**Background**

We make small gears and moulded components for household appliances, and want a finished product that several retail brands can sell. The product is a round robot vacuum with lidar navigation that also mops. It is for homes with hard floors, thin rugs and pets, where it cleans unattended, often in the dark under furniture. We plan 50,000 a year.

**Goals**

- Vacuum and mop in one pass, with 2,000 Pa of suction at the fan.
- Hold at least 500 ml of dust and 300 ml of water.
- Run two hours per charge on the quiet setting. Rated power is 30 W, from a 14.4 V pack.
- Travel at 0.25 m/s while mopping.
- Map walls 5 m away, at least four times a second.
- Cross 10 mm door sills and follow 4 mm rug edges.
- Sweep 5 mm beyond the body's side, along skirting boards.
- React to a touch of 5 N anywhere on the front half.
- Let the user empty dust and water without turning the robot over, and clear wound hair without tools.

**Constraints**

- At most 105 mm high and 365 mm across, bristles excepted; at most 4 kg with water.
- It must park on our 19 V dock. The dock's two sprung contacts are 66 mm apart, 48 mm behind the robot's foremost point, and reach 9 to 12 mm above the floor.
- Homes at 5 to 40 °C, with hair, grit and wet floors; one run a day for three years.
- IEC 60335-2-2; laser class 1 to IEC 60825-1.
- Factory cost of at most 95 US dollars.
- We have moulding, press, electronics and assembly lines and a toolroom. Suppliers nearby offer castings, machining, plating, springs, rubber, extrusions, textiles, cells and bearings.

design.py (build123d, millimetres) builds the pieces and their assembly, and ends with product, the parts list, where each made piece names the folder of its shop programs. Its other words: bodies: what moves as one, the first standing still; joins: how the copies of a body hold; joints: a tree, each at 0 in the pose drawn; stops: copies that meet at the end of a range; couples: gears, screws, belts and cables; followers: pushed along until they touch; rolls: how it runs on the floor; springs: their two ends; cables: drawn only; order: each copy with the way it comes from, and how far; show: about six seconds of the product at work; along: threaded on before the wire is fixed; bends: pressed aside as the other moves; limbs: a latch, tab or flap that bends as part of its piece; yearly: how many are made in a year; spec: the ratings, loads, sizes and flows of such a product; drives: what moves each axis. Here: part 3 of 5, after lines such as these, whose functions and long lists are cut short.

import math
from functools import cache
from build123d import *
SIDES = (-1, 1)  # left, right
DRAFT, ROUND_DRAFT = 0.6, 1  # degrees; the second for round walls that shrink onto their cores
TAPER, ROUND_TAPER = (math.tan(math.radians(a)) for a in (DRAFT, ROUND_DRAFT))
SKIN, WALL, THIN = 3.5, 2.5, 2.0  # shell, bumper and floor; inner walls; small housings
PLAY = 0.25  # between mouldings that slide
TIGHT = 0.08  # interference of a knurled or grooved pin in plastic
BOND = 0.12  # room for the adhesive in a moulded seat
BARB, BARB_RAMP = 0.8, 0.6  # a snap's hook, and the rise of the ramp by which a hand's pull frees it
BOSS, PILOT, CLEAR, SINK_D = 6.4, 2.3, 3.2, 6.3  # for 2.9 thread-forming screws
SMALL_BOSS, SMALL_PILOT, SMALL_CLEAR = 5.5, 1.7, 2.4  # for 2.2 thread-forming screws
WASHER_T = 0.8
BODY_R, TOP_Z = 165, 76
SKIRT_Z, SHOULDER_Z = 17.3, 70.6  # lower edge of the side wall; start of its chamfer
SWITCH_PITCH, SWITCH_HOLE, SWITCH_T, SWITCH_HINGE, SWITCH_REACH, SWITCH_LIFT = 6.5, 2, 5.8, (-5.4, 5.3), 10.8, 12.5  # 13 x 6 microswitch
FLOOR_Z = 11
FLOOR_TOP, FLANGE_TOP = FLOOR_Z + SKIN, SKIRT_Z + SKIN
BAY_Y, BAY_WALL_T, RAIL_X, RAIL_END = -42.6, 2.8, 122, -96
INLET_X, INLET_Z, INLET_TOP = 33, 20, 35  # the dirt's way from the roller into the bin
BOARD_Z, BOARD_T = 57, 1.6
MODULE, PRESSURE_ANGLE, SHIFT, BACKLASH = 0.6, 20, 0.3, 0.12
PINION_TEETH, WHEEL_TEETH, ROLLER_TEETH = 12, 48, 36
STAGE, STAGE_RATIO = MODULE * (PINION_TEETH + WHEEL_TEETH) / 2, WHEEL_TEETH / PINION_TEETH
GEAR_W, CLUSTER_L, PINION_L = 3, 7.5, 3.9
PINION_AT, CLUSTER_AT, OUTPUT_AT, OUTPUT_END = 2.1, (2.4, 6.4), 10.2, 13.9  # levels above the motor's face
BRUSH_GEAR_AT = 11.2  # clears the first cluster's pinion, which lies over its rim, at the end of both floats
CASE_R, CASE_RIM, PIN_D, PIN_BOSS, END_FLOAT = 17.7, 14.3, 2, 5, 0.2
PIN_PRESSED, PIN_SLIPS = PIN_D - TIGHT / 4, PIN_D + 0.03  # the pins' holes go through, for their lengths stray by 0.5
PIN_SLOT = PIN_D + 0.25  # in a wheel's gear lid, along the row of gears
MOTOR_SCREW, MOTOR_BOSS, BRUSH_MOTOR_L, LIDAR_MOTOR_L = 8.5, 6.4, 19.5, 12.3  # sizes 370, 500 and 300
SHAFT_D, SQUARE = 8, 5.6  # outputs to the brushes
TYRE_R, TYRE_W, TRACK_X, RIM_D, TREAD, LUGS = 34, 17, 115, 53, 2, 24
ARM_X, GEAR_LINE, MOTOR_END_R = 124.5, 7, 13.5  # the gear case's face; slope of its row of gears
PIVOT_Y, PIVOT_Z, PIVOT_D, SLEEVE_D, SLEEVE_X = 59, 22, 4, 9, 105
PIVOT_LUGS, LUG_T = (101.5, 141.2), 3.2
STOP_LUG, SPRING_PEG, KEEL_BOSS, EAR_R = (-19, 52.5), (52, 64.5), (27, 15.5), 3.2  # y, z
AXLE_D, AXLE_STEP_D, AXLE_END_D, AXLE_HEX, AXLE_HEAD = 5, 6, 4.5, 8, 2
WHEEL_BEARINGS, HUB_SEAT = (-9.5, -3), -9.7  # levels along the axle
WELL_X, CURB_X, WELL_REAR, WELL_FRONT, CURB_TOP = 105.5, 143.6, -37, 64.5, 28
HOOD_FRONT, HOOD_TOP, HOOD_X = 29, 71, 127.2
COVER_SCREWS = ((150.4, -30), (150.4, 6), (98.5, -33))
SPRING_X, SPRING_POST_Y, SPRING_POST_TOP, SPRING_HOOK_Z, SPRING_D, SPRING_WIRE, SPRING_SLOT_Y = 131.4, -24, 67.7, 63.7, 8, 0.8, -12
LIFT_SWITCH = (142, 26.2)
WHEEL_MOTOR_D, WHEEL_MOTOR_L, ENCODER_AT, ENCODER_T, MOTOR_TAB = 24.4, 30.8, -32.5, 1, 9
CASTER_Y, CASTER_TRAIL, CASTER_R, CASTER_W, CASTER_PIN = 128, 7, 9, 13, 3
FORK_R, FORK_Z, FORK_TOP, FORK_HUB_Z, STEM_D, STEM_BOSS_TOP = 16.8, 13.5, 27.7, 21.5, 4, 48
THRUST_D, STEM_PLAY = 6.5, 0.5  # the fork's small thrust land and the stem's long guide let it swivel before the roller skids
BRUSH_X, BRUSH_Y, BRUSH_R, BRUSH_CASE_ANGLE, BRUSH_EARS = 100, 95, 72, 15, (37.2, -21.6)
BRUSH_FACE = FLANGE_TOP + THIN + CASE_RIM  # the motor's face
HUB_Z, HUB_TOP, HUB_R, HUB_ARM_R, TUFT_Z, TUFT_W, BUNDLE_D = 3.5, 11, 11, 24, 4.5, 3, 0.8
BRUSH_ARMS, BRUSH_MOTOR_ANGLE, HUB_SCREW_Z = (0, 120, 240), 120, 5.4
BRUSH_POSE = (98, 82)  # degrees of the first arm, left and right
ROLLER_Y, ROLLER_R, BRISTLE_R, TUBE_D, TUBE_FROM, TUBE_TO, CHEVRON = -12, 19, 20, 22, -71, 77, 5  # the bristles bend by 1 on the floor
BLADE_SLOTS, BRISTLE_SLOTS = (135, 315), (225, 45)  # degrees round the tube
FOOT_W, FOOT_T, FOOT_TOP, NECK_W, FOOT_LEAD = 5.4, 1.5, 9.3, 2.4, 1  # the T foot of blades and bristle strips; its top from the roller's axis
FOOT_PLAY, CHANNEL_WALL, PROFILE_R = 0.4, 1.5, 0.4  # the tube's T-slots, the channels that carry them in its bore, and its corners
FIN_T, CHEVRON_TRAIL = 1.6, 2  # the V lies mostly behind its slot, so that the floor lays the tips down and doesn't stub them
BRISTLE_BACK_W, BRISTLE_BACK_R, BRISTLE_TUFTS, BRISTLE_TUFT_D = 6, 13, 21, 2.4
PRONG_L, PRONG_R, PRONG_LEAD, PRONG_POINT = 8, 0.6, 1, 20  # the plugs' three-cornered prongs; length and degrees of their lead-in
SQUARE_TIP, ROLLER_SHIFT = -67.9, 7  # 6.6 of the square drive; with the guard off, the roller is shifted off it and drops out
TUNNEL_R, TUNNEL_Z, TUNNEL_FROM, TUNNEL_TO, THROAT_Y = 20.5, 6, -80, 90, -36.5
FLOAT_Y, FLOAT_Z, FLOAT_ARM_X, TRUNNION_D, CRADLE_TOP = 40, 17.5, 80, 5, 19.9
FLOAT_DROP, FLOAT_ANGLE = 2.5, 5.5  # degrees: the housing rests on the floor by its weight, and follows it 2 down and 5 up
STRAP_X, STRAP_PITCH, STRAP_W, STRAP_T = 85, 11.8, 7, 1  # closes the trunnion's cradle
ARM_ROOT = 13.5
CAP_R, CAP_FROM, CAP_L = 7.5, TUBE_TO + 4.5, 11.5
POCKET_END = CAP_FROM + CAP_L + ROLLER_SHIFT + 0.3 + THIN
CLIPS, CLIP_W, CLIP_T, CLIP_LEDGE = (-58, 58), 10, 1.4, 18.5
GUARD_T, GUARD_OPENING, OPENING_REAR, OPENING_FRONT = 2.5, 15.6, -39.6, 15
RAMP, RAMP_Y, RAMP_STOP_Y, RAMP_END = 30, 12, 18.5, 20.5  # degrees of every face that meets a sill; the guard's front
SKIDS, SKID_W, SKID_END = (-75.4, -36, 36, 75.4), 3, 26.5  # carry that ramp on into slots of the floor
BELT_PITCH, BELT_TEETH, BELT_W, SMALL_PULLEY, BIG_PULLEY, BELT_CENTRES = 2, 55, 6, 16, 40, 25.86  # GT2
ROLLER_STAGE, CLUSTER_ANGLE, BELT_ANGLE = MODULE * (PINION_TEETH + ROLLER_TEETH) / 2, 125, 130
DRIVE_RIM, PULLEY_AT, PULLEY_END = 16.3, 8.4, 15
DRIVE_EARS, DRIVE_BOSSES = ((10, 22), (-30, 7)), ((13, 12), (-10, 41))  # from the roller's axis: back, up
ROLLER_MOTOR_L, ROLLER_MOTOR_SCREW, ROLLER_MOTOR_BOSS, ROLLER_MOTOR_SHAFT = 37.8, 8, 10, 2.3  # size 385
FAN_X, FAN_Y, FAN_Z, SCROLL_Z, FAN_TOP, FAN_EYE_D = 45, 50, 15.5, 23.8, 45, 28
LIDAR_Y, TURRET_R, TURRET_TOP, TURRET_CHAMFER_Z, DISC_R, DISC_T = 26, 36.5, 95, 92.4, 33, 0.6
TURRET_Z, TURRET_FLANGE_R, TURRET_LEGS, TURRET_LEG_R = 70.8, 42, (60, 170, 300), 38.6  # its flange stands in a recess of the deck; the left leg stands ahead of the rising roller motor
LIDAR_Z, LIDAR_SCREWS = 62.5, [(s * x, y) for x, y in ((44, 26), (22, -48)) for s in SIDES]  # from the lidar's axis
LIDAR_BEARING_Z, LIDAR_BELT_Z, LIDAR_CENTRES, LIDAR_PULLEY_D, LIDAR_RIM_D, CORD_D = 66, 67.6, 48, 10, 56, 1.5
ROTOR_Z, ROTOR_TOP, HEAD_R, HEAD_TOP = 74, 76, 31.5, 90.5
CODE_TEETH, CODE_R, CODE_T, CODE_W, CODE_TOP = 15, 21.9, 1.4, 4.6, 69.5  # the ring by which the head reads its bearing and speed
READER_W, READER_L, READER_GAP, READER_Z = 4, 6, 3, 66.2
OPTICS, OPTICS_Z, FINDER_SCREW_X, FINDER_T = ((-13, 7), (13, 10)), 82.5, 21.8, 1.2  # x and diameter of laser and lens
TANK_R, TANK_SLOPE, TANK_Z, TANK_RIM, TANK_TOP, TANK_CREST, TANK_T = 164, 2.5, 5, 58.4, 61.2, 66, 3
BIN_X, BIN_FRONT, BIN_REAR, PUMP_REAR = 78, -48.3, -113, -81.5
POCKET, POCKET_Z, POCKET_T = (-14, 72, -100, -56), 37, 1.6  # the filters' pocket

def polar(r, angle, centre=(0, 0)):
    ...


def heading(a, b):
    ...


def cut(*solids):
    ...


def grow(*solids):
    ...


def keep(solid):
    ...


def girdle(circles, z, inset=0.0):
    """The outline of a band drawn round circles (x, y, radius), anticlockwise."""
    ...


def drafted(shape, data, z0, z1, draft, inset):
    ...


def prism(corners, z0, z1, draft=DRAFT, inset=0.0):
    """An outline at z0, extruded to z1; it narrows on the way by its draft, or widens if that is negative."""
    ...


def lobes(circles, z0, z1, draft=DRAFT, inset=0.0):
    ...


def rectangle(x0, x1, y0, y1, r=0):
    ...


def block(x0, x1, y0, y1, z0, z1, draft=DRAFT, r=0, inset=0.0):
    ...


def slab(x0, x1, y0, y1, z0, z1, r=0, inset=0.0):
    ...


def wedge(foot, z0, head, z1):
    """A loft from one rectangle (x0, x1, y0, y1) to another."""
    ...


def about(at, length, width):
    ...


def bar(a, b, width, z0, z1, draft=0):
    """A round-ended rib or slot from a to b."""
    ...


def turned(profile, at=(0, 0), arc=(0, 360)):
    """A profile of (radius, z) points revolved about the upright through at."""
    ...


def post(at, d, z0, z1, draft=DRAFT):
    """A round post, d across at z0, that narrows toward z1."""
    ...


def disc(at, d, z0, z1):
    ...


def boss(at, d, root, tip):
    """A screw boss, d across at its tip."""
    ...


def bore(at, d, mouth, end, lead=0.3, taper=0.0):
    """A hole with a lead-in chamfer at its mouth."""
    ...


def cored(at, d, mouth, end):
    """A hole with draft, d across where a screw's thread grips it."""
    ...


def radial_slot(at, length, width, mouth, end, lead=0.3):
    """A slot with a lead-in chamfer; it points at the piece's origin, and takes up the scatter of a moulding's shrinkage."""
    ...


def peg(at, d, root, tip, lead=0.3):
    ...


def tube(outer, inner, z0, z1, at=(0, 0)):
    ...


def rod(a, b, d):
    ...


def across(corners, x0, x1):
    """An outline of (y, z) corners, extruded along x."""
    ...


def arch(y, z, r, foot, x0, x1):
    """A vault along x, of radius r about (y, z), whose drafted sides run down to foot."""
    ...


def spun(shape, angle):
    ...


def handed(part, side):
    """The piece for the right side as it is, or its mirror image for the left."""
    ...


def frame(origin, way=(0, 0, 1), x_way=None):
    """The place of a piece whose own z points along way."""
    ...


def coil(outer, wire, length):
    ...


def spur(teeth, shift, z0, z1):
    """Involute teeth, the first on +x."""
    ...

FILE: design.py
@cache
def make_motor_pinion():
    with BuildPart() as pinion:
        add(spur(PINION_TEETH, SHIFT, 0, PINION_L))
        cut(bore((0, 0), PIN_D - TIGHT, 0, PINION_L, 0.2))
    return pinion.part


@cache
def make_cluster_gear():
    with BuildPart() as gear:
        grow(spur(WHEEL_TEETH, -SHIFT, 0, GEAR_W), spur(PINION_TEETH, SHIFT, GEAR_W, CLUSTER_L))
        cut(tube(23, 10, GEAR_W - 1, GEAR_W), bore((0, 0), PIN_D + 0.15, 0, CLUSTER_L, 0.2))
    return gear.part


def hexagon(flats, z0, z1):
    return prism([polar(flats / math.sqrt(3), a) for a in range(0, 360, 60)], z0, z1, 0)


@cache
def make_axle_gear():
    with BuildPart() as gear:
        add(spur(WHEEL_TEETH, -SHIFT, OUTPUT_AT, OUTPUT_END))
        cut(tube(23, 13.5, OUTPUT_END - 1.5, OUTPUT_END), hexagon(AXLE_HEX + 0.05, OUTPUT_END - AXLE_HEAD, OUTPUT_END), disc((0, 0), AXLE_STEP_D - TIGHT, OUTPUT_AT, OUTPUT_END))
    return gear.part


def square_end(z0, z1):
    return block(-SQUARE / 2, SQUARE / 2, -SQUARE / 2, SQUARE / 2, z0, z1, r=0.8)


def square_socket(mouth, end):
    return block(-SQUARE / 2, SQUARE / 2, -SQUARE / 2, SQUARE / 2, mouth, end, r=0.8, inset=-0.1)


@cache
def make_brush_gear():
    shoulder, end = BRUSH_FACE - HUB_TOP, BRUSH_FACE - HUB_Z - 3.4
    with BuildPart() as gear:
        grow(spur(WHEEL_TEETH, -SHIFT, BRUSH_GEAR_AT, OUTPUT_END), disc((0, 0), 11, OUTPUT_END, CASE_RIM - 0.1), post((0, 0), SHAFT_D - 0.06, OUTPUT_END, shoulder, 0.5), square_end(shoulder, end))
        cut(tube(23, 12, OUTPUT_END - 1, OUTPUT_END), post((0, 0), 4, BRUSH_GEAR_AT, end - 8), cored((0, 0), SMALL_PILOT, end, end - 6.5))
    return gear.part


def gear_case(circles, axes, rim, thrust, motor, motor_hole, screws, screw_hole):
    """Floor and wall of a gear case; its motor sits under z = 0. thrust: the level of each gear that runs on a pin."""
    add(lobes(circles, 0, rim, ROUND_DRAFT, -0.1))
    cut(lobes(circles, THIN, rim, -ROUND_DRAFT, THIN + 0.1))
    grow(*[boss(at, PIN_BOSS, THIN, level - END_FLOAT) for at, level in zip(axes, thrust)])
    cut(*[bore(at, PIN_PRESSED, level - END_FLOAT, 0) for at, level in zip(axes, thrust)], disc(motor, motor_hole + 0.1, 0, THIN), *[disc(at, screw_hole, 0, THIN) for at in screws])


def gear_lid(circles, axes, rim, thrust, hole=PIN_SLIPS):
    add(lobes(circles, rim, rim + THIN, 0))
    grow(*[boss(at, PIN_BOSS, rim, level + END_FLOAT) for at, level in zip(axes, thrust)])
    cut(*[bore(at, hole, level + END_FLOAT, rim + THIN, 0.4) for at, level in zip(axes, thrust)])


def lid_boss(at, root, rim, rib=True):
    """A screw boss outside a gear case, on an ear that starts in the wall at root."""
    grow(bar(at, root, 2 * EAR_R, 0, THIN, DRAFT), boss(at, SMALL_BOSS, THIN, rim), *[bar(at, root, THIN, THIN, rim - 0.5, DRAFT)] * rib)


def motor_screws(at, angle, pitch=MOTOR_SCREW):
    return [polar(s * pitch, angle, at) for s in SIDES]


# ================================================================ wheel arms
# In an arm's own coordinates the axle is the origin, x is forward, y is up and z points outboard from the motor's face.
def on_arm(y, z):
    return y, z - TYRE_R


def arm_axes(side=1):
    """Motor, two clusters, axle."""
    return [(side * x, y) for x, y in (polar(k * STAGE, GEAR_LINE) for k in (3, 2, 1, 0))]


def arm_circles():
    motor, first, _, axle = arm_axes()
    return [(*axle, CASE_R), (*first, CASE_R), (*motor, MOTOR_END_R), (*first, CASE_R)]


def arm_ears():
    """Each lid screw, and where its ear starts in the case's wall."""
    stop, hook, keel, pivot = on_arm(*STOP_LUG), on_arm(*SPRING_PEG), on_arm(*KEEL_BOSS), on_arm(PIVOT_Y, PIVOT_Z)
    return [(stop, polar(11, heading(stop, pivot), stop)), (hook, polar(11.5, -100, hook)), (keel, polar(5, 90 + GEAR_LINE, keel))]


STOP_RADIUS = math.dist(STOP_LUG, (PIVOT_Y, PIVOT_Z))
ARM_DROP = round(math.degrees(math.asin((STOP_LUG[1] - PIVOT_Z) / STOP_RADIUS) + math.asin((PIVOT_Z - FLOOR_TOP - EAR_R) / STOP_RADIUS)), 1)  # 25 mm at the wheel


@cache
def wheel_case(side):
    if side < 0:
        return handed(wheel_case(1), side)
    motor, *pins, axle = arm_axes()
    pivot, ears, (inner, outer) = on_arm(PIVOT_Y, PIVOT_Z), arm_ears(), WHEEL_BEARINGS
    toward = polar(8, heading(pivot, motor), pivot)
    with BuildPart() as case:
        for k, (at, root) in enumerate(ears):
            lid_boss(at, root, CASE_RIM, rib=k != 1)  # the spring hooks round the second
        grow(bar(pivot, toward, SLEEVE_D - 1, 0, THIN, DRAFT), bar(pivot, toward, WALL, THIN, CASE_RIM - 0.5, DRAFT), post(pivot, SLEEVE_D, 0, CASE_RIM + THIN), post(pivot, SLEEVE_D, 0, SLEEVE_X - ARM_X))
        gear_case(arm_circles(), pins, CASE_RIM, CLUSTER_AT, motor, MOTOR_BOSS, motor_screws(motor, 90 + GEAR_LINE), 2.8)
        add(post(axle, 15.4, 0, inner))
        cut(bore(axle, 11 + BOND, THIN, outer), bore(axle, 11 + BOND, inner, inner + 5), disc(axle, 9, inner, outer), bore(pivot, PIVOT_D + 0.2, CASE_RIM + THIN, SLEEVE_X - ARM_X))
        cut(*[cored(at, SMALL_PILOT, CASE_RIM, 0) for at, _ in ears])
    return case.part


@cache
def wheel_lid(side):
    if side < 0:
        return handed(wheel_lid(1), side)
    with BuildPart() as lid:
        grow(*[bar(at, root, 2 * EAR_R, CASE_RIM, CASE_RIM + THIN) for at, root in arm_ears()])
        gear_lid(arm_circles(), arm_axes()[1:3], CASE_RIM, [level + CLUSTER_L for level in CLUSTER_AT])
        cut(radial_slot(arm_axes()[1], PIN_SLOT, PIN_SLIPS, CLUSTER_AT[0] + CLUSTER_L + END_FLOAT, CASE_RIM + THIN, 0.4))  # the second pin alone places the lid along the row
        cut(*[disc(at, SMALL_CLEAR, CASE_RIM, CASE_RIM + THIN) for at, _ in arm_ears()])
    return lid.part


def make_right_gear_case():
    return wheel_case(1)


def make_left_gear_case():
    return wheel_case(-1)


def make_right_gear_lid():
    return wheel_lid(1)


def make_left_gear_lid():
    return wheel_lid(-1)


WHEEL_FROM, WHEEL_TO = TRACK_X - TYRE_W / 2 - ARM_X, TRACK_X + TYRE_W / 2 - ARM_X


def axle_profile():
    """The shank, from its knurled end up to the head."""
    end, seat, step = AXLE_END_D / 2, AXLE_D / 2, AXLE_STEP_D / 2
    return [(0, WHEEL_FROM), (end - 0.4, WHEEL_FROM), (end, WHEEL_FROM + 0.6), (end, HUB_SEAT - 0.4), (seat, HUB_SEAT), (seat, THIN), (step, THIN + 0.3), (step, OUTPUT_END - AXLE_HEAD)]


@cache
def make_wheel_axle():
    with BuildPart() as axle:
        grow(turned(axle_profile() + [(0, OUTPUT_END - AXLE_HEAD)]), hexagon(AXLE_HEX, OUTPUT_END - AXLE_HEAD, OUTPUT_END))
    return axle.part


def hub_body():
    return post((0, 0), RIM_D, WHEEL_TO, WHEEL_FROM)


@cache
def make_wheel_hub():
    web = WHEEL_FROM + WALL
    with BuildPart() as hub:
        add(hub_body())
        cut(post((0, 0), RIM_D - 2 * WALL, WHEEL_TO, web))
        grow(post((0, 0), 9.6, web, HUB_SEAT - 1), disc((0, 0), 6.8, HUB_SEAT - 1, HUB_SEAT), *[spun(block(4, RIM_D / 2 - 1.5, -0.7, 0.7, web, HUB_SEAT - 1.5), a) for a in range(0, 360, 60)])
        cut(bore((0, 0), AXLE_END_D - TIGHT / 2, HUB_SEAT, WHEEL_FROM, 0.45))  # glass-filled nylon bears less strain; the axle's knurl carries the torque
    return hub.part


@cache
def make_tyre():
    middle, groove = (WHEEL_FROM + WHEEL_TO) / 2, (TYRE_R - TREAD, TYRE_R + 2, -1.8, 1.8)
    with BuildPart() as tyre:
        grow(*[post((0, 0), 2 * TYRE_R, middle, z) for z in (WHEEL_FROM, WHEEL_TO)])
        cut(hub_body(), *[spun(block(*groove, middle, z, -DRAFT), 360 * (k + row / 2 + 0.25) / LUGS) for row, z in enumerate((WHEEL_FROM, WHEEL_TO)) for k in range(LUGS)])  # two staggered rows of lugs
    return tyre.part


PIVOT_L, PIN_HEAD = PIVOT_LUGS[1] + LUG_T - 0.1 - PIVOT_LUGS[0], (3, 1.4)  # head: radius, height


def headed(d, length):
    """A pin that hangs from its head, whose underside is z = 0."""
    r, h = PIN_HEAD
    return [(0, -length), (d / 2 - 0.4, -length), (d / 2, 0.6 - length), (d / 2, 0), (r, 0), (r, h - 0.3), (r - 0.3, h), (0, h)]


@cache
def make_pivot_pin():
    with BuildPart() as pin:
        add(turned(headed(PIVOT_D, PIVOT_L)))
    return pin.part


HOOD_ROOF = STOP_LUG[1] + EAR_R  # the arm's upper stop


def hood(inset, front):
    """The wheel cover's body; with inset, the room inside it."""
    rear, lean = WELL_REAR - THIN + 0.3, (HOOD_TOP - CURB_TOP) * TAPER
    side = [(rear, CURB_TOP - 5), (front + lean, CURB_TOP - 5), (front, HOOD_TOP - 11), (front - 11, HOOD_TOP), (-18, HOOD_TOP), (rear + 0.25, 46)]
    rooms = [block(WELL_X - 2.3, x, rear - 9, front + 9, CURB_TOP, top - inset, inset=inset) for x, top in ((HOOD_X, HOOD_TOP), (CURB_X + WALL + 0.1, HOOD_ROOF + THIN))]
    return (rooms[0] + rooms[1]) & Plane.YZ * prism(side, 0, BODY_R, 0, inset)


@cache
def wheel_cover(side):
    if side < 0:
        return handed(wheel_cover(1), side)
    roof, anchor = HOOD_ROOF + THIN, (SPRING_X, SPRING_POST_Y)
    with BuildPart() as cover:
        grow(hood(0, HOOD_FRONT), *[bar((x, y), (WELL_X - 1 if x < WELL_X else CURB_X + 1, y), 7.6, CURB_TOP, CURB_TOP + WALL) for x, y in COVER_SCREWS])
        cut(hood(THIN, HOOD_FRONT), block(WELL_X - 0.3, CURB_X + 0.6, HOOD_FRONT - 6, HOOD_FRONT + 6, CURB_TOP, HOOD_ROOF), slab(HOOD_X, SPRING_X + 4.4, SPRING_SLOT_Y, HOOD_FRONT + 6, HOOD_ROOF, roof))
        grow(boss(anchor, 6, roof, SPRING_POST_TOP), *[peg((LIFT_SWITCH[0] + s * SWITCH_PITCH / 2, LIFT_SWITCH[1]), SWITCH_HOLE - 0.1, roof - 1, roof + SWITCH_T) for s in SIDES])
        cut(cored(anchor, PILOT, SPRING_POST_TOP, HOOD_ROOF), *[disc(at, CLEAR, CURB_TOP, CURB_TOP + WALL) for at in COVER_SCREWS])
    return cover.part


def make_right_wheel_cover():
    return wheel_cover(1)


def make_left_wheel_cover():
    return wheel_cover(-1)


def spring_ends(s):
    """Between the cover's post and the arm's peg; the loops that go round these are not drawn"""
    return (s * SPRING_X, SPRING_POST_Y + 3.1, SPRING_HOOK_Z), (s * SPRING_X, SPRING_PEG[0] - SMALL_BOSS / 2 - 0.1, SPRING_PEG[1])


WHEEL_SPRING = dict(outer=SPRING_D, wire=SPRING_WIRE, length=round(math.dist(*spring_ends(1)), 1))


@cache
def make_wheel_spring():
    return coil(**WHEEL_SPRING)


def motor_can(d, length, boss_d, boss_h, shaft, pitch, thread, tab=(0.4, 2.4, 2.5), through=False):
    """A brushed motor: its face is z = 0, and the can lies below."""
    with BuildPart() as can:
        add(turned([(0, boss_h), (0, -length - 1.5), (boss_d / 2, -length - 1.5), (boss_d / 2, -length), (d / 2 - 0.5, -length), (d / 2 - 0.5, 2.5 - length), (d / 2, 2.5 - length), (d / 2, -0.9), (d / 2 - 0.9, 0), (boss_d / 2, 0), (boss_d / 2, boss_h)]))
        grow(*[slab(*about((s * MOTOR_TAB, 0), *tab[:2]), -length - tab[2], -length) for s in SIDES])
        cut(disc((0, 0), shaft + 0.04, -length - 2 if through else -3, boss_h), *[disc((s * pitch, 0), thread, -3.6, 0) for s in SIDES])
    return can.part


def motor_shaft(d, z0, z1):
    with BuildPart() as shaft:
        add(peg((0, 0), d, z0, z1, 0.2))
    return shaft.part


@cache
def make_wheel_motor():
    return motor_can(WHEEL_MOTOR_D, WHEEL_MOTOR_L, MOTOR_BOSS, 1.5, PIN_D, MOTOR_SCREW, 2.5, (0.4, 1.6, 3.6), through=True)


MAGNET_AT, MAGNET_T = ENCODER_AT - ENCODER_T - 2.2, 2


@cache
def make_wheel_motor_shaft():
    return motor_shaft(PIN_D, MAGNET_AT - MAGNET_T, 8)


@cache
def make_encoder_magnet():
    with BuildPart() as magnet:
        add(tube(12, PIN_D + BOND / 2, -MAGNET_T, 0))
    return magnet.part


# ================================================================ caster
FORK_GAP = CASTER_W / 2 + 0.3


def fork_body():
    return turned([(0, FORK_Z), (FORK_R, FORK_Z), (FORK_R - 0.2, FORK_TOP - 5), (FORK_R - 3.5, FORK_TOP - 1.2), (THRUST_D / 2, FORK_TOP - 1.2), (THRUST_D / 2, FORK_TOP), (0, FORK_TOP)])


def caster_pin_hole(reach=FORK_GAP + 3):
    return rod((-reach, -CASTER_TRAIL, CASTER_R), (reach, -CASTER_TRAIL, CASTER_R), CASTER_PIN - TIGHT)


@cache
def make_caster_fork():
    roof = FORK_TOP - 1.2 - THIN
    with BuildPart() as fork:
        add(fork_body())
        cut(turned([(4.4, FORK_HUB_Z), (0, FORK_HUB_Z), (0, FORK_Z), (FORK_R - THIN, FORK_Z), (FORK_R - THIN - 0.2, FORK_TOP - 5.8), (FORK_R - 4.4, roof), (4.5, roof)]))
        grow(*[block(s * (FORK_GAP - 0.15), s * (FORK_GAP + 2.6), -CASTER_TRAIL - 4, -CASTER_TRAIL + 4, roof + 0.5, CASTER_R - 3.6) & (fork_body() + disc((0, 0), 2 * FORK_R, 0, FORK_Z)) for s in SIDES])
        grow(*[block(s * (FORK_GAP + 0.3), s * (FORK_GAP + 2.5), -FORK_R, -CASTER_TRAIL, roof + 0.4, FORK_Z) & disc((0, 0), 2 * FORK_R - 2, FORK_Z, FORK_TOP - 4) for s in SIDES])  # tie the cheeks to the skirt
        cut(block(-FORK_GAP + 0.1, FORK_GAP - 0.1, -FORK_R - 2, -CASTER_TRAIL - 4.5, FORK_Z, 2 * CASTER_R), caster_pin_hole(), bore((0, 0), STEM_D - TIGHT, FORK_HUB_Z, FORK_TOP))
    return fork.part


@cache
def make_caster_roller():
    w, r = CASTER_W / 2, CASTER_PIN / 2 + 0.1
    half = [(r, w), (3.6, w), (3.8, 1), (CASTER_R - 2.8, 1), (CASTER_R - 2.6, w), (CASTER_R - 1.2, w), (CASTER_R - 0.3, w / 2)]
    with BuildPart() as roller:
        add(turned(half + [(CASTER_R, 0)] + [(x, -z) for x, z in half[::-1]]))
    return roller.part


STEM_GROOVE = (3.2, STEM_BOSS_TOP + 0.2 - FORK_HUB_Z, 0.65)  # for a DIN 6799 3.2 clip: diameter, distance from the head, width
STEM_L = STEM_GROOVE[1] + 2.4


@cache
def make_caster_stem():
    d, at, w = STEM_GROOVE
    with BuildPart() as stem:
        add(turned(headed(STEM_D, STEM_L)))
        cut(tube(STEM_D + 1, d, -at - w, -at))
    return stem.part


# ================================================================ side brushes
def brush_axes():
    """Motor, two clusters, output: the train is folded, so that the motor stands over the brush."""
    return [(0, 0), polar(STAGE, 30), polar(STAGE, -30), (0, 0)]


def brush_circles():
    return [(*brush_axes()[k], CASE_R) for k in (0, 2, 1)]


@cache
def make_brush_case():
    ears = [(x, 0) for x in BRUSH_EARS]
    with BuildPart() as case:
        add(bar(*ears, 7.6, 0, THIN, DRAFT))
        gear_case(brush_circles(), brush_axes()[1:3], CASE_RIM, CLUSTER_AT, (0, 0), MOTOR_BOSS, motor_screws((0, 0), BRUSH_MOTOR_ANGLE), 2.8)
        cut(*[disc(at, CLEAR, 0, THIN) for at in ears])
    return case.part


BUSH_D, BUSH_L = 12, 8


@cache
def make_brush_plate():
    """Pressed onto both gear pins, which hold the drive shut when it is out of the chassis."""
    end = BRUSH_FACE - HUB_TOP - END_FLOAT
    with BuildPart() as plate:
        gear_lid(brush_circles(), brush_axes()[1:3], CASE_RIM, [level + CLUSTER_L for level in CLUSTER_AT], PIN_PRESSED)
        add(post((0, 0), 16.2, CASE_RIM + THIN, end))
        cut(bore((0, 0), BUSH_D - TIGHT, CASE_RIM, CASE_RIM + BUSH_L), disc((0, 0), SHAFT_D + 0.8, CASE_RIM, end))
    return plate.part


@cache
def make_brush_bush():
    with BuildPart() as bush:
        add(tube(BUSH_D, SHAFT_D, 0, BUSH_L))
        chamfer(bush.edges().filter_by(GeomType.CIRCLE), 0.4)
    return bush.part


@cache
def make_brush_motor():
    return motor_can(32, BRUSH_MOTOR_L, MOTOR_BOSS, 1.5, PIN_D, MOTOR_SCREW, 2.5)


@cache
def make_small_motor_shaft():
    return motor_shaft(PIN_D, -2.9, 8)


@cache
def make_brush_hub():
    arm_top = TUFT_Z + TUFT_W + 1.5
    with BuildPart() as hub:
        add(turned([(0, HUB_Z), (HUB_R, HUB_Z), (HUB_R - 0.1, arm_top), (6, HUB_TOP), (0, HUB_TOP)]))
        cut(turned([(5.2, HUB_Z), (HUB_R - 1.8, HUB_Z), (HUB_R - 2, arm_top - 1.2), (5.4, HUB_TOP - 2)]))
        grow(*[spun(block(HUB_R - 1.6, HUB_ARM_R, -3.1, 3.1, HUB_Z, arm_top), a) for a in BRUSH_ARMS])
        cut(*[spun(tuft_groove(), a) for a in BRUSH_ARMS], square_socket(HUB_TOP, HUB_Z + 3.2), disc((0, 0), 5, HUB_Z, HUB_SCREW_Z), disc((0, 0), SMALL_CLEAR, HUB_Z, HUB_TOP))
    return hub.part


def tuft_groove():
    return block(HUB_R + 1, HUB_ARM_R + 1, -TUFT_W / 2 - 0.05, TUFT_W / 2 + 0.05, HUB_Z, TUFT_Z + TUFT_W)


@cache
def make_brush_tuft():
    """The bundles leave the root 13 degrees downward: free, their tips would stand 5 below the floor, on which they lie bent."""
    with BuildPart() as tuft:
        add(slab(HUB_R + 1.2, HUB_ARM_R + 3, -TUFT_W / 2, TUFT_W / 2, TUFT_Z, TUFT_Z + TUFT_W))
        for k in range(-2, 3):
            root, tip = Vector(HUB_ARM_R + 1.5, k / 2, TUFT_Z + 1 + 1.1 * (k % 2)), Vector(*polar(BRUSH_R, 1.7 * k), BUNDLE_D / 2)
            path = Edge.make_tangent_arc(tip, (root.X - tip.X, root.Y - tip.Y, 0), root)
            add(Solid.sweep(Face(Wire.make_circle(BUNDLE_D / 2, Plane(origin=tip, z_dir=path % 0))), path))
    return tuft.part


# ================================================================ roller
ROLLER_L = TUBE_TO - TUBE_FROM
STRIP_L = ROLLER_L - 1  # end play between the plugs' flanges


def roller_mouth():
    return slab(-INLET_X, INLET_X, THROAT_Y - 1, THROAT_Y + 3, INLET_Z, INLET_TOP)


def drive_screws():
    """(y, z) of the screws that hold the drive case to the housing."""
    return [(ROLLER_Y - back, ROLLER_R + up) for back, up in DRIVE_EARS]


def drive_pilots(reach=0.0):
    return [rod((TUNNEL_FROM - 1 - reach, y, z), (TUNNEL_FROM + 8.5, y, z), PILOT) for y, z in drive_screws()]

def clip_ledges():
    """y of the rear and the front ledge that the guard's clips hook over."""
    return [ROLLER_Y + s * (TUNNEL_R + THIN + 1.2) for s in SIDES]


def tunnel(inset):
    lean = (ROLLER_R + TUNNEL_R - TUNNEL_Z) * TAPER * bool(inset)
    ends = wedge((TUNNEL_FROM + inset, TUNNEL_TO - inset, -60, 60), TUNNEL_Z, (TUNNEL_FROM + inset + lean, TUNNEL_TO - inset - 0.4, -60, 60), 45)
    vault = arch(ROLLER_Y, ROLLER_R, TUNNEL_R + THIN - inset, TUNNEL_Z, TUNNEL_FROM - 1, TUNNEL_TO + 1) & ends
    throat = block(-INLET_X - 5, INLET_X + 5, THROAT_Y, ROLLER_Y - 2, TUNNEL_Z, INLET_TOP + 4 - inset, r=2.5, inset=inset)
    pocket = arch(ROLLER_Y, ROLLER_R, CAP_R + 0.1 + THIN - inset, TUNNEL_Z, TUNNEL_TO - 3, POCKET_END) & block(TUNNEL_TO - 9, POCKET_END, -60, 60, TUNNEL_Z, 45, inset=inset)
    return vault + throat + pocket


@cache
def make_roller_housing():
    """The left end is flat, for the drive case; a slide forms it."""
    (y0, z0), (y1, z1), x0 = *drive_screws(), TUNNEL_FROM
    rear, front = clip_ledges()
    arm_z = FLOOR_TOP + (FLOAT_Y - OPENING_FRONT) * math.tan(math.radians(FLOAT_DROP))  # meets the floor of the chassis at the end of the drop
    with BuildPart() as housing:
        add(tunnel(0))
        for s in SIDES:
            arm = (s * (FLOAT_ARM_X - 3), s * FLOAT_ARM_X, OPENING_FRONT - 5, FLOAT_Y + 3.5)
            grow(block(*arm, FLOAT_Z, FLOAT_Z + 4), block(*arm, FLOAT_Z, arm_z), *[block(arm[0], arm[1], ROLLER_Y, ARM_ROOT, FLOAT_Z, z) for z in (TUNNEL_Z, FLOAT_Z + 9)])
            grow(rod((s * (FLOAT_ARM_X - 1), FLOAT_Y, FLOAT_Z), (s * (FLOAT_ARM_X + 7), FLOAT_Y, FLOAT_Z), TRUNNION_D - 0.4))
        grow(wedge((x0, x0 + 10.2, y0 - 3, y0 + 3), z0 - 8, (x0, x0 + 10, y0 - 2.8, y0 + 2.8), z0 + 2.9), wedge((x0, x0 + 10, y1 - 2.9, y1 + 2.9), z1 - 3, (x0, x0 + 9.9, y1 - 2.8, y1 + 2.8), z1 + 2.9))
        grow(wedge((x0, x0 + 3, ROLLER_Y, y1 + 3), FLOAT_Z, (x0, x0 + 2.8, ROLLER_Y, y1 + 2.85), z1 + 2.9), wedge((x0, x0 + 3.1, y1 - 2.8, y1 + 2.8), FLOAT_Z, (x0, x0 + 3.3, y1 - 2.9, y1 + 2.9), z1 - 3))
        grow(*[block(x - CLIP_W / 2, x + CLIP_W / 2, rear, front, TUNNEL_Z, CLIP_LEDGE) for x in CLIPS])
        cut(tunnel(THIN), roller_mouth(), *drive_pilots(), arch(ROLLER_Y, ROLLER_R, 10.3, TUNNEL_Z, x0 - 1, x0 + 4))
    return housing.part


def ramp_z(y):
    return TUNNEL_Z - GUARD_T + (y - RAMP_Y) * math.tan(math.radians(RAMP))


def guard_ramps():
    """The front lip, whose top ends the float upward, and the skids that rise from it."""
    low, root, lift = TUNNEL_Z - GUARD_T, clip_ledges()[1] + 2.2, math.radians(FLOAT_ANGLE)
    top = FLOAT_Z - (FLOAT_Z - FLOOR_Z + (FLOAT_Y - RAMP_STOP_Y) * math.sin(lift)) / math.cos(lift)
    lip = [(RAMP_Y, low), (RAMP_END, ramp_z(RAMP_END)), (RAMP_END, top), (RAMP_STOP_Y, top), (root, TUNNEL_Z), (RAMP_Y, TUNNEL_Z)]
    skid = [(root, ramp_z(root)), (SKID_END, ramp_z(SKID_END)), (SKID_END, ramp_z(SKID_END) + 0.8), (SKID_END - 4.5, ramp_z(SKID_END) + 0.8), (root, TUNNEL_Z + 1.5)]
    skids = [across(skid, x - SKID_W, x + SKID_W) & block(*about((x, SKID_END), SKID_W, 40), low, FLOOR_TOP) for x in SKIDS]
    return [across(lip, TUNNEL_FROM + 0.3, TUNNEL_TO), *skids]


@cache
def make_roller_guard():
    low, (rear, front), cap_end = TUNNEL_Z - GUARD_T, clip_ledges(), CAP_FROM + CAP_L
    with BuildPart() as guard:
        add(prism([(TUNNEL_FROM + 0.3, rear - 2.2, 2), (TUNNEL_TO, rear - 2.2, 2), (TUNNEL_TO, RAMP_Y), (TUNNEL_FROM + 0.3, RAMP_Y)], low, TUNNEL_Z, 0))
        grow(slab(TUNNEL_TO - 5, POCKET_END - 0.3, ROLLER_Y - 9, ROLLER_Y + 9, low, TUNNEL_Z, 2), *guard_ramps())
        cut(slab(TUBE_FROM - 2.5, TUBE_TO + 2.5, ROLLER_Y - GUARD_OPENING, ROLLER_Y + GUARD_OPENING, low, TUNNEL_Z, 2))
        for x in CLIPS:
            for s, y in zip(SIDES, (rear, front)):
                shape = [(0.15, TUNNEL_Z), (0.15 + CLIP_T, TUNNEL_Z), (CLIP_T - 0.05, CLIP_LEDGE + 3.5), (0.4, CLIP_LEDGE + 3.5), (-BARB, CLIP_LEDGE + 1), (-BARB, CLIP_LEDGE + BARB_RAMP), (0, CLIP_LEDGE - 0.05)]
                add(across([(y + s * u, z) for u, z in shape[::s]], x - CLIP_W / 2, x + CLIP_W / 2) & block(*about((x, y), CLIP_W - 2, CLIP_W), TUNNEL_Z, CLIP_LEDGE + 4, 1))
                cut(clip_window(x, s, y, TUNNEL_Z))
        grow(*[block(s * (FLOAT_ARM_X - 6), s * (FLOAT_ARM_X - 3.1), front - 0.7, front + 1.2, TUNNEL_Z, TUNNEL_Z + 3) for s in SIDES])  # locate it between the housing's arms
        add(block(cap_end + 0.2, cap_end + 0.2 + WALL, ROLLER_Y - 6, ROLLER_Y + 6, TUNNEL_Z, TUNNEL_Z + 7))  # stands behind the cap, and keeps the roller on its square
    return guard.part


@cache
def make_cradle_strap():
    with BuildPart() as strap:
        with BuildSketch():
            RectangleRounded(STRAP_W, STRAP_PITCH + STRAP_W, 2)
            with Locations(*[(0, s * STRAP_PITCH / 2) for s in SIDES]):
                Circle(CLEAR / 2, mode=Mode.SUBTRACT)
        extrude(amount=STRAP_T)
    return strap.part


def clip_window(x, s, y, top):
    return slab(x - CLIP_W / 2 + 1, x + CLIP_W / 2 - 1, y + s * 0.15, y - s * 1.4, TUNNEL_Z - GUARD_T, top)


LIP_SECTION = ((0, 0), (-3, 0), (-3, -1.2), (1, -3.5), (2, -3.5))  # forward, up; it lies on the floor


@cache
def make_guard_lip():
    with BuildPart() as lip:
        add(across(LIP_SECTION, TUBE_FROM, TUBE_TO))
    return lip.part


# The roller's own pieces have its axis as z, which points to the robot's right.
SLOT_FLOOR = FOOT_TOP - FOOT_T - FOOT_PLAY
CHANNEL_W = FOOT_W + FOOT_PLAY + 2 * CHANNEL_WALL


@cache
def make_roller_tube():
    """An extruded profile with four T-slots, whose lips hold the feet of blades and bristle strips."""
    floors, outward = [Rot(0, 0, a) * Pos(SLOT_FLOOR, 0) for a in (*BLADE_SLOTS, *BRISTLE_SLOTS)], (Align.MIN, Align.CENTER)
    with BuildPart() as core:
        with BuildSketch(Plane.XY.offset(TUBE_FROM)) as profile:
            Circle(TUBE_D / 2)
            Circle(TUBE_D / 2 - THIN, mode=Mode.SUBTRACT)
            with Locations(*floors):
                Rectangle(2 * CHANNEL_WALL, CHANNEL_W)
                Rectangle(FOOT_T + FOOT_PLAY, FOOT_W + FOOT_PLAY, align=outward, mode=Mode.SUBTRACT)
                Rectangle(TUBE_D / 2, NECK_W + FOOT_PLAY, align=outward, mode=Mode.SUBTRACT)
            fillet(profile.vertices(), PROFILE_R)
        extrude(amount=ROLLER_L)
    return core.part


def plug(face, way):
    """A flange that lies on the tube's end at face and shuts the slots, and four prongs that key it between the channels; way points out of the tube."""
    near, tip = (CHANNEL_W + FOOT_PLAY) / 2 + PRONG_R, face - way * PRONG_L
    far, lead = math.sqrt((TUBE_D / 2 - THIN - 0.05 - PRONG_R) ** 2 - near**2), tip + way * PRONG_LEAD
    corners = [(near, near, PRONG_R), (far, near, PRONG_R), (near, far, PRONG_R)]
    prong = lobes(corners, face, lead) + lobes(corners, lead, tip, PRONG_POINT, (PRONG_L - PRONG_LEAD) * TAPER)
    return disc((0, 0), TUBE_D + 2, face, face + way * THIN) + [spun(prong, a) for a in (*BLADE_SLOTS, *BRISTLE_SLOTS)]


@cache
def make_drive_plug():
    nose, socket = TUBE_FROM - THIN - FELT_T, rectangle(*about((0, 0), SQUARE, SQUARE), 0.8)
    with BuildPart() as end:
        grow(plug(TUBE_FROM, -1), post((0, 0), 11, TUBE_FROM, ROD_FROM + 8), disc((0, 0), 11, nose, TUBE_FROM))
        cut(square_socket(nose, SQUARE_TIP + 0.6), prism(socket, nose, nose + 0.6, 45, -0.6), bore((0, 0), AXLE_D + BOND, ROD_FROM + 8, ROD_FROM))
    return end.part


@cache
def make_idler_plug():
    with BuildPart() as end:
        grow(plug(TUBE_TO, 1), disc((0, 0), 11, TUBE_TO, TUBE_TO + THIN + 1.5), disc((0, 0), 6.8, TUBE_TO, CAP_FROM), post((0, 0), 9.4, TUBE_TO, TUBE_TO - 3))
        cut(bore((0, 0), AXLE_D + BOND, TUBE_TO - 3, CAP_FROM))
    return end.part


ROD_FROM, ROD_TO = SQUARE_TIP + 2.4, CAP_FROM + 5


@cache
def make_roller_axle():
    with BuildPart() as axle:
        add(disc((0, 0), AXLE_D, ROD_FROM, ROD_TO))
        chamfer(axle.edges().filter_by(GeomType.CIRCLE), 0.5)
    return axle.part


FELT_T = 1.5


@cache
def make_hair_seal():
    with BuildPart() as felt:
        add(tube(18, 11, 0, FELT_T))
    return felt.part


@cache
def make_bearing_cap():
    """Its square foot rests on the guard."""
    foot = TUNNEL_Z - ROLLER_R
    with BuildPart() as cap:
        add(prism([(-CAP_R, foot, 1), (CAP_R, foot, 1), (CAP_R, CAP_R, CAP_R - 0.1), (-CAP_R, CAP_R, CAP_R - 0.1)], CAP_FROM, CAP_FROM + CAP_L))
        cut(bore((0, 0), 11 + BOND, CAP_FROM, CAP_FROM + 5), post((0, 0), 9.6, CAP_FROM, CAP_FROM + CAP_L - THIN), block(-5.5, 5.5, foot + 1.8, -7.4, CAP_FROM, CAP_FROM + CAP_L - THIN))
    return cap.part


# Blades and bristle strips lie along x, the roller's axis, and stand out along y; z points against the way that they turn.
def chevron(x):
    """(y, z) of the tips at x: they lie on a V that gathers the dirt toward the middle."""
    trail = CHEVRON_TRAIL + CHEVRON * (1 - 4 * abs(x) / STRIP_L)
    return math.sqrt(ROLLER_R**2 - trail**2), trail


def along_roller(r):
    return rod((-ROLLER_L, 0, 0), (ROLLER_L, 0, 0), 2 * r)


def tee_foot(top):
    """The straight foot that slides into a slot of the tube, with a lead-in at each end, and its neck up to top."""
    with BuildPart() as foot:
        with Locations((0, FOOT_TOP - FOOT_T / 2, 0)):
            Box(STRIP_L, FOOT_T, FOOT_W)
        chamfer(foot.edges().filter_by(Axis.Y), FOOT_LEAD)
        fillet(foot.edges().filter_by(Axis.X), PROFILE_R)
        with Locations((0, (FOOT_TOP + top) / 2, 0)):
            Box(STRIP_L, top - FOOT_TOP, NECK_W)
    return foot.part


def fin_lean(x):
    return heading((TUBE_D / 2, 0), chevron(x))


@cache
def make_roller_blade():
    """The fin leans from its straight neck to the V, and thins toward its tip."""
    root = TUBE_D / 2
    with BuildPart() as blade:
        for x in (-STRIP_L / 2, 0, STRIP_L / 2):
            lean = math.radians(fin_lean(x))
            tip, half = (ROLLER_R - root) * math.tan(lean), FIN_T / 2 / math.cos(lean)
            with BuildSketch(Plane.YZ.offset(x)):
                Polygon((root, -NECK_W / 2), (ROLLER_R, tip - half), (ROLLER_R, tip + half), (root, NECK_W / 2), align=None)
        loft(ruled=True)
        keep(along_roller(ROLLER_R))
        add(tee_foot(root))
    return blade.part


@cache
def make_bristle_strip():
    """The back covers the slot's mouth; the tufts are set in it at a slant, and trimmed round."""
    half, under = STRIP_L / 2, TUBE_D / 2 + FOOT_PLAY / 2
    root = ((under + BRISTLE_BACK_R) / 2, 0)
    with BuildPart() as strip:
        grow(tee_foot(under), across(rectangle(under, BRISTLE_BACK_R, -BRISTLE_BACK_W / 2, BRISTLE_BACK_W / 2), -half, half))
        for k in range(BRISTLE_TUFTS):
            x = (half - 3) * (2 * k / (BRISTLE_TUFTS - 1) - 1)
            add(rod((x, *root), (x, *polar(BRISTLE_R, heading(root, chevron(x)), root)), BRISTLE_TUFT_D))
        keep(along_roller(BRISTLE_R))
    return strip.part


# In the drive's own coordinates the roller's axis is the origin, x points back, y up and z to the robot's left.
def drive_axes():
    """Motor, cluster, output."""
    cluster = polar(ROLLER_STAGE, CLUSTER_ANGLE)
    return [polar(BELT_CENTRES, BELT_ANGLE, cluster), cluster, (0, 0)]


def drive_circles():
    motor, cluster, output = drive_axes()
    return [(*output, 13.8), (*cluster, 16.2), (*motor, 13.2), (*cluster, 16.2)]


def drive_lid_ears():
    return [(at, polar(4.5, heading(at, toward), at)) for at, toward in zip(DRIVE_BOSSES, ((0, 0), drive_axes()[0]))]


@cache
def make_drive_case():
    motor, cluster, output = drive_axes()
    with BuildPart() as case:
        grow(*[lobes([(*at, 4), (*cluster, 12)], 0, THIN) for at in DRIVE_EARS])
        for at, root in drive_lid_ears():
            lid_boss(at, root, DRIVE_RIM)
        gear_case(drive_circles(), [cluster], DRIVE_RIM, CLUSTER_AT[:1], motor, ROLLER_MOTOR_BOSS, motor_screws(motor, BELT_ANGLE + 90, ROLLER_MOTOR_SCREW), 2.8)
        add(post(output, 20.2, 0, -4.2))
        cut(bore(output, 16 + BOND, THIN, THIN - 5), disc(output, 13.4, -5, 0), *[disc(at, CLEAR, 0, THIN) for at in DRIVE_EARS], *[cored(at, SMALL_PILOT, DRIVE_RIM, 0) for at in DRIVE_BOSSES])
    return case.part


@cache
def make_drive_lid():
    with BuildPart() as lid:
        grow(*[bar(at, root, 2 * EAR_R, DRIVE_RIM, DRIVE_RIM + THIN) for at, root in drive_lid_ears()])
        gear_lid(drive_circles(), drive_axes()[1:2], DRIVE_RIM, [PULLEY_END])
        cut(*[disc(at, SMALL_CLEAR, DRIVE_RIM, DRIVE_RIM + THIN) for at in DRIVE_BOSSES])
    return lid.part


@cache
def make_roller_gear():
    low, high, shoulder = THIN + 0.5, PULLEY_AT - 1.5, -4.4
    with BuildPart() as gear:
        grow(spur(ROLLER_TEETH, -SHIFT, low, high), disc((0, 0), 10.2, THIN, low), disc((0, 0), SHAFT_D + TIGHT, shoulder, THIN), square_end(shoulder, TUNNEL_FROM - SQUARE_TIP))
        cut(tube(16.5, 11, high - 2.2, high), post((0, 0), 4, high, shoulder + 1.5), post((0, 0), 2, shoulder + 1.5, shoulder - 5.5))
    return gear.part


BELT_LAND, BELT_BACK = 0.254, 0.376  # GT2: inside and outside the pitch line


def pitch_r(teeth):
    return teeth * BELT_PITCH / (2 * math.pi)


def pulley_outline(teeth, z, inset=0.0):
    r, step, edges = pitch_r(teeth) - BELT_LAND - inset, 360 / teeth, []
    gap = math.degrees((0.6 + inset) / r)
    for k in range(teeth):
        on = lambda radius, angle: (*polar(radius, k * step + angle), z)
        edges += [Edge.make_three_point_arc(on(r, -gap), on(r - 0.66, 0), on(r, gap)), Edge.make_three_point_arc(on(r, gap), on(r, step / 2), on(r, step - gap))]
    return Wire(edges)


def pulley(teeth, flange, end, draft):
    return drafted(pulley_outline, teeth, flange, end, draft, 0)


@cache
def make_motor_pulley():
    with BuildPart() as wheel:
        grow(post((0, 0), 7, PULLEY_AT, 4.6, ROUND_DRAFT), pulley(SMALL_PULLEY, PULLEY_END, PULLEY_AT, 0.8), disc((0, 0), 12.4, PULLEY_END, PULLEY_END + 1))
        cut(bore((0, 0), ROLLER_MOTOR_SHAFT - TIGHT, 4.6, PULLEY_END + 1), post((0, 0), 4, PULLEY_END + 1, PULLEY_END - 3, 1))
    return wheel.part


@cache
def make_belt_cluster():
    with BuildPart() as cluster:
        grow(spur(PINION_TEETH, SHIFT, CLUSTER_AT[0], PULLEY_AT - 1), disc((0, 0), 27.2, PULLEY_AT - 1, PULLEY_AT), pulley(BIG_PULLEY, PULLEY_AT, PULLEY_END, 0))
        cut(post((0, 0), 20, PULLEY_END, PULLEY_AT + 1) - post((0, 0), 6.2, PULLEY_AT + 1, PULLEY_END), bore((0, 0), PIN_D + 0.15, CLUSTER_AT[0], PULLEY_END, 0.2))
    return cluster.part


@cache
def make_toothed_belt():
    motor, cluster, _ = drive_axes()
    circles, z0 = [(*motor, pitch_r(SMALL_PULLEY)), (*cluster, pitch_r(BIG_PULLEY))], (PULLEY_AT + PULLEY_END - BELT_W) / 2
    with BuildPart() as belt:  # without its teeth
        add(lobes(circles, z0, z0 + BELT_W, 0, -BELT_BACK))
        cut(lobes(circles, z0, z0 + BELT_W, 0, BELT_LAND))
    return belt.part


@cache
def make_roller_motor():
    return motor_can(27.7, ROLLER_MOTOR_L, ROLLER_MOTOR_BOSS, THIN, ROLLER_MOTOR_SHAFT, ROLLER_MOTOR_SCREW, 2.5, (0.4, 2.8, 5))


@cache
def make_roller_motor_shaft():
    return motor_shaft(ROLLER_MOTOR_SHAFT, -2.9, 12)


# ================================================================ lidar: about its own axis, z as in the product
LIDAR_MOTOR = (0, -LIDAR_CENTRES)


@cache
def make_lidar_base():
    top, legs = LIDAR_Z + THIN, [polar(TURRET_LEG_R, a) for a in TURRET_LEGS]
    with BuildPart() as base:
        grow(lobes([(0, 0, TURRET_R - 1), (*LIDAR_MOTOR, 13.5)], LIDAR_Z, top, 0), *[lobes([(*at, 3.6), (at[0] * 0.55, at[1] * 0.55, 9)], LIDAR_Z, top, 0) for at in LIDAR_SCREWS + legs])
        grow(disc((0, 0), 23, top, LIDAR_BEARING_Z), peg((0, 0), 20 - BOND, LIDAR_BEARING_Z, LIDAR_BEARING_Z + 7))
        widths = [CODE_W / 2] + [CODE_W] * (CODE_TEETH - 1)  # the narrow tooth marks straight ahead
        grow(*[spun(block(*about((0, -CODE_R), width, CODE_T), top, CODE_TOP), 360 * k / CODE_TEETH) for k, width in enumerate(widths)])
        cut(post((0, 0), 16.4, LIDAR_Z, LIDAR_BEARING_Z + 7, 1), disc(LIDAR_MOTOR, 6.1, LIDAR_Z, top), *[disc(at, 2.2, LIDAR_Z, top) for at in motor_screws(LIDAR_MOTOR, 0)], *[disc(at, SMALL_CLEAR, LIDAR_Z, top) for at in LIDAR_SCREWS + legs])
    return base.part


def vee_groove(d):
    """A vee of 60 degrees in which the cord runs at diameter d."""
    root = d / 2 - CORD_D
    flank = lambda r: (r - root) * math.tan(math.radians(30))
    return turned([(r, LIDAR_BELT_Z + s * flank(r)) for r, s in ((root + 0.6, -1), (root + 3, -1), (root + 3, 1), (root + 0.6, 1))])


@cache
def make_lidar_rotor():
    low, rim, screws = LIDAR_BEARING_Z - 0.6, LIDAR_RIM_D + 0.8, [(s * FINDER_SCREW_X, 0) for s in SIDES]
    with BuildPart() as rotor:
        grow(disc((0, 0), 2 * HEAD_R, ROTOR_Z, ROTOR_TOP), tube(2 * HEAD_R - 3.4, 2 * HEAD_R - 6, ROTOR_TOP, ROTOR_TOP + 1.5))  # deck, and the spigot for the hood
        grow(disc((0, 0), rim, low, ROTOR_Z) - post((0, 0), rim - 5.4, low, ROTOR_Z), boss((0, 0), 36, ROTOR_Z, LIDAR_BEARING_Z), *[boss(at, SMALL_BOSS - 0.5, ROTOR_Z, ROTOR_Z - 4) for at in screws])
        cut(vee_groove(LIDAR_RIM_D), bore((0, 0), 32 + BOND, LIDAR_BEARING_Z, LIDAR_BEARING_Z + 7), disc((0, 0), 29, LIDAR_BEARING_Z, ROTOR_Z), disc((0, 0), 11, ROTOR_Z, ROTOR_TOP))
        cut(*[cored(at, SMALL_PILOT, ROTOR_TOP, ROTOR_Z - 4) for at in screws], slab(*about((0, -CODE_R), READER_W, READER_L), ROTOR_Z, ROTOR_TOP, inset=-PLAY))
    return rotor.part


def optics_holes(reach=0.0):
    return [rod((x, HEAD_R - 9, OPTICS_Z), (x, HEAD_R + reach, OPTICS_Z), d - 1) for x, d in OPTICS]


def hood_room():
    return post((0, 0), 2 * HEAD_R - 3.3, ROTOR_TOP, HEAD_TOP - 1.6)


@cache
def make_lidar_hood():
    with BuildPart() as cup:
        add(post((0, 0), 2 * HEAD_R, ROTOR_TOP, HEAD_TOP))
        fillet(cup.faces().sort_by(Axis.Z)[-1].edges(), 1.5)
        cut(hood_room(), *optics_holes())
    return cup.part


@cache
def make_lidar_pulley():
    with BuildPart() as wheel:
        add(disc((0, 0), LIDAR_PULLEY_D + 0.8, LIDAR_BELT_Z - 2, LIDAR_BELT_Z + 2))
        cut(vee_groove(LIDAR_PULLEY_D), bore((0, 0), PIN_D - TIGHT, LIDAR_BELT_Z - 2, LIDAR_BELT_Z + 2, 0.2))
    return wheel.part


@cache
def make_lidar_belt():
    path = girdle([(0, 0, LIDAR_RIM_D / 2), (*LIDAR_MOTOR, LIDAR_PULLEY_D / 2)], LIDAR_BELT_Z)
    with BuildPart() as belt:
        with BuildSketch(Plane(origin=path @ 0, z_dir=path % 0)):
            Circle(CORD_D / 2)
        sweep(path=path)
    return belt.part


@cache
def make_lidar_motor():
    return motor_can(24.4, LIDAR_MOTOR_L, 6, 1.2, PIN_D, MOTOR_SCREW, 2)


@cache
def make_range_finder():
    """Laser, lens and line sensor on their board, with the coil that takes power, the lamp that sends data and a tongue for the code reader."""
    with BuildPart() as finder:
        grow(slab(-24.5, 24.5, -11, 11, ROTOR_TOP, ROTOR_TOP + FINDER_T, 3), slab(-18.5, 18.5, 4, 11, ROTOR_TOP, OPTICS_Z + 5, 1), slab(-6, 6, -8, 1, ROTOR_TOP, ROTOR_TOP + 2.6), disc((0, 0), 10, LIDAR_BEARING_Z, ROTOR_TOP))
        grow(*[rod((x, 10, OPTICS_Z), (x, 22, OPTICS_Z), d - 1) for x, d in OPTICS], slab(-READER_W, READER_W, -CODE_R - READER_W, 0, ROTOR_TOP, ROTOR_TOP + FINDER_T, 1))
        cut(*[disc((s * FINDER_SCREW_X, 0), SMALL_CLEAR, ROTOR_TOP, ROTOR_TOP + FINDER_T) for s in SIDES])
    return finder.part


@cache
def make_code_reader():
    """Hangs through the rotor's deck and straddles the code teeth."""
    with BuildPart() as reader:
        add(slab(*about((0, -CODE_R), READER_W, READER_L), READER_Z, ROTOR_TOP))
        cut(slab(*about((0, -CODE_R), READER_W, READER_GAP), READER_Z, CODE_TOP + 1))
    return reader.part


@cache
def make_lidar_coupler():
    """The fixed coil and data receiver, on their driver board."""
    with BuildPart() as coupler:
        grow(slab(-13, 13, -12, 18, LIDAR_Z - 1.2, LIDAR_Z, 3), tube(15.8, 11, LIDAR_Z, LIDAR_BEARING_Z + 6), disc((0, 0), 3, LIDAR_Z, LIDAR_Z + 2.5), slab(-6, 6, 13, 18, LIDAR_Z - 4.5, LIDAR_Z - 1.2))
    return coupler.part


# ================================================================ standard parts
BEARINGS = {"685": (5, 6.9, 11, 5), "688": (8, 10.6, 16, 5), "6804": (20, 23.8, 32, 7)}  # bore, inner ring, outside, width


@cache
def bearing_ring(size, outer):
    d, middle, outside, width = BEARINGS[size]
    with BuildPart() as ring:
        add(tube(outside, middle + 0.1, 0, width) if outer else tube(middle, d, 0, width))
        if outer:
            cut(*[tube(outside - 1.6, d, z, z + 0.3) for z in (0, width - 0.3)])  # the shields lie below the faces
    return ring.part


@cache
def pan_screw(d, length, head, height, point=0.0):
    with BuildPart() as screw:
        tip = [(0.3, -length), (d / 2, point - length)] if point else [(d / 2 - 0.25, -length), (d / 2, 0.25 - length)]
        add(turned([(0, -length), *tip, (d / 2, 0), (head / 2, 0), (head / 2, height / 2), (head * 0.32, height), (0, height)]))
        cut(*[spun(slab(-head * 0.26, head * 0.26, -d * 0.1, d * 0.1, height * 0.45, height), a) for a in (0, 90)])
    return screw.part


@cache
def make_countersunk_screw():
    """ISO 7050 ST2.9 x 9.5; z = 0 is the top of its head."""
    rim = 5.5 / 2
    sunk = SINK_D / 2 - rim
    with BuildPart() as screw:
        add(turned([(0, -9.5), (0.3, -9.5), (1.45, -7.2), (1.45, 1.45 - SINK_D / 2), (rim, -sunk), (rim, 0), (0, 0)]))
        cut(*[spun(slab(-1.4, 1.4, -0.3, 0.3, -1.2, 0), a) for a in (0, 90)])
    return screw.part


def make_screw():
    return pan_screw(2.9, 9.5, 5.5, 2.4, 2.3)


def make_short_screw():
    return pan_screw(2.9, 6.5, 5.5, 2.4, 2.3)


def make_long_screw():
    return pan_screw(2.9, 13, 5.5, 2.4, 2.3)


def make_small_screw():
    return pan_screw(2.2, 6.5, 4.2, 1.8, 1.75)


def make_motor_screw():
    return pan_screw(2.5, 5, 5, 2.1)


def make_lidar_motor_screw():
    return pan_screw(2, 4, 4, 1.6)


@cache
def dowel(d, length):
    with BuildPart() as pin:
        add(disc((0, 0), d, 0, length))
        chamfer(pin.edges().filter_by(GeomType.CIRCLE), d / 10)
    return pin.part


@cache
def make_washer():
    with BuildPart() as washer:
        add(tube(9, CLEAR, 0, WASHER_T))
    return washer.part


@cache
def make_e_clip():
    with BuildPart() as clip:
        add(tube(7, STEM_GROOVE[0], 0, 0.6))
        cut(prism([(0, -1.35), (4, -1.6), (4, 1.6), (0, 1.35)], 0, 0.6, 0))
    return clip.part


# ================================================================ places
UP, DOWN, AHEAD, BACK, RIGHT, LEFT = (0, 0, 1), (0, 0, -1), (0, 1, 0), (0, -1, 0), (1, 0, 0), (-1, 0, 0)
LIDAR, CASTER, FAN = Pos(0, LIDAR_Y, 0), Pos(0, CASTER_Y, 0), Pos(FAN_X, FAN_Y, 0)
ROLLER = frame((0, ROLLER_Y, ROLLER_R), RIGHT, AHEAD)
DRIVE = frame((TUNNEL_FROM, ROLLER_Y, ROLLER_R), LEFT, BACK)
FLAP = frame((0, BIN_FRONT - (TANK_Z + TANK_T) * TAPER, 0), (0, -1, TAPER), RIGHT)
BAY_FRONT = frame((0, BAY_Y + BAY_WALL_T + SKIRT_Z * TAPER, 0), (0, 1, TAPER), LEFT)
BOARD_TOP, FILTER_Z, COVER_TOP = BOARD_Z + BOARD_T, POCKET_Z + POCKET_T, HOOD_ROOF + THIN


def at(point, z, angle=0):
    return Location((point[0], point[1], z), (0, 0, angle))

def under(point, z):
    """The place of a screw that is driven from below."""
    return frame((point[0], point[1], z), DOWN, RIGHT)


MOTOR_AXIS, CLUSTER_AXIS, _ = drive_axes()
ROLLER_MOTOR, LIDAR_DRIVE = DRIVE * at(MOTOR_AXIS, 0, BELT_ANGLE + 90), LIDAR * at(LIDAR_MOTOR, LIDAR_Z)


def arm_place(s):
    return frame((s * ARM_X, 0, TYRE_R), (s, 0, 0), (0, s, 0))


def wheel_motor_place(s):
    return arm_place(s) * at(arm_axes(s)[0], 0, s * (90 + GEAR_LINE))


def brush_pose(s):
    return BRUSH_POSE[s > 0]
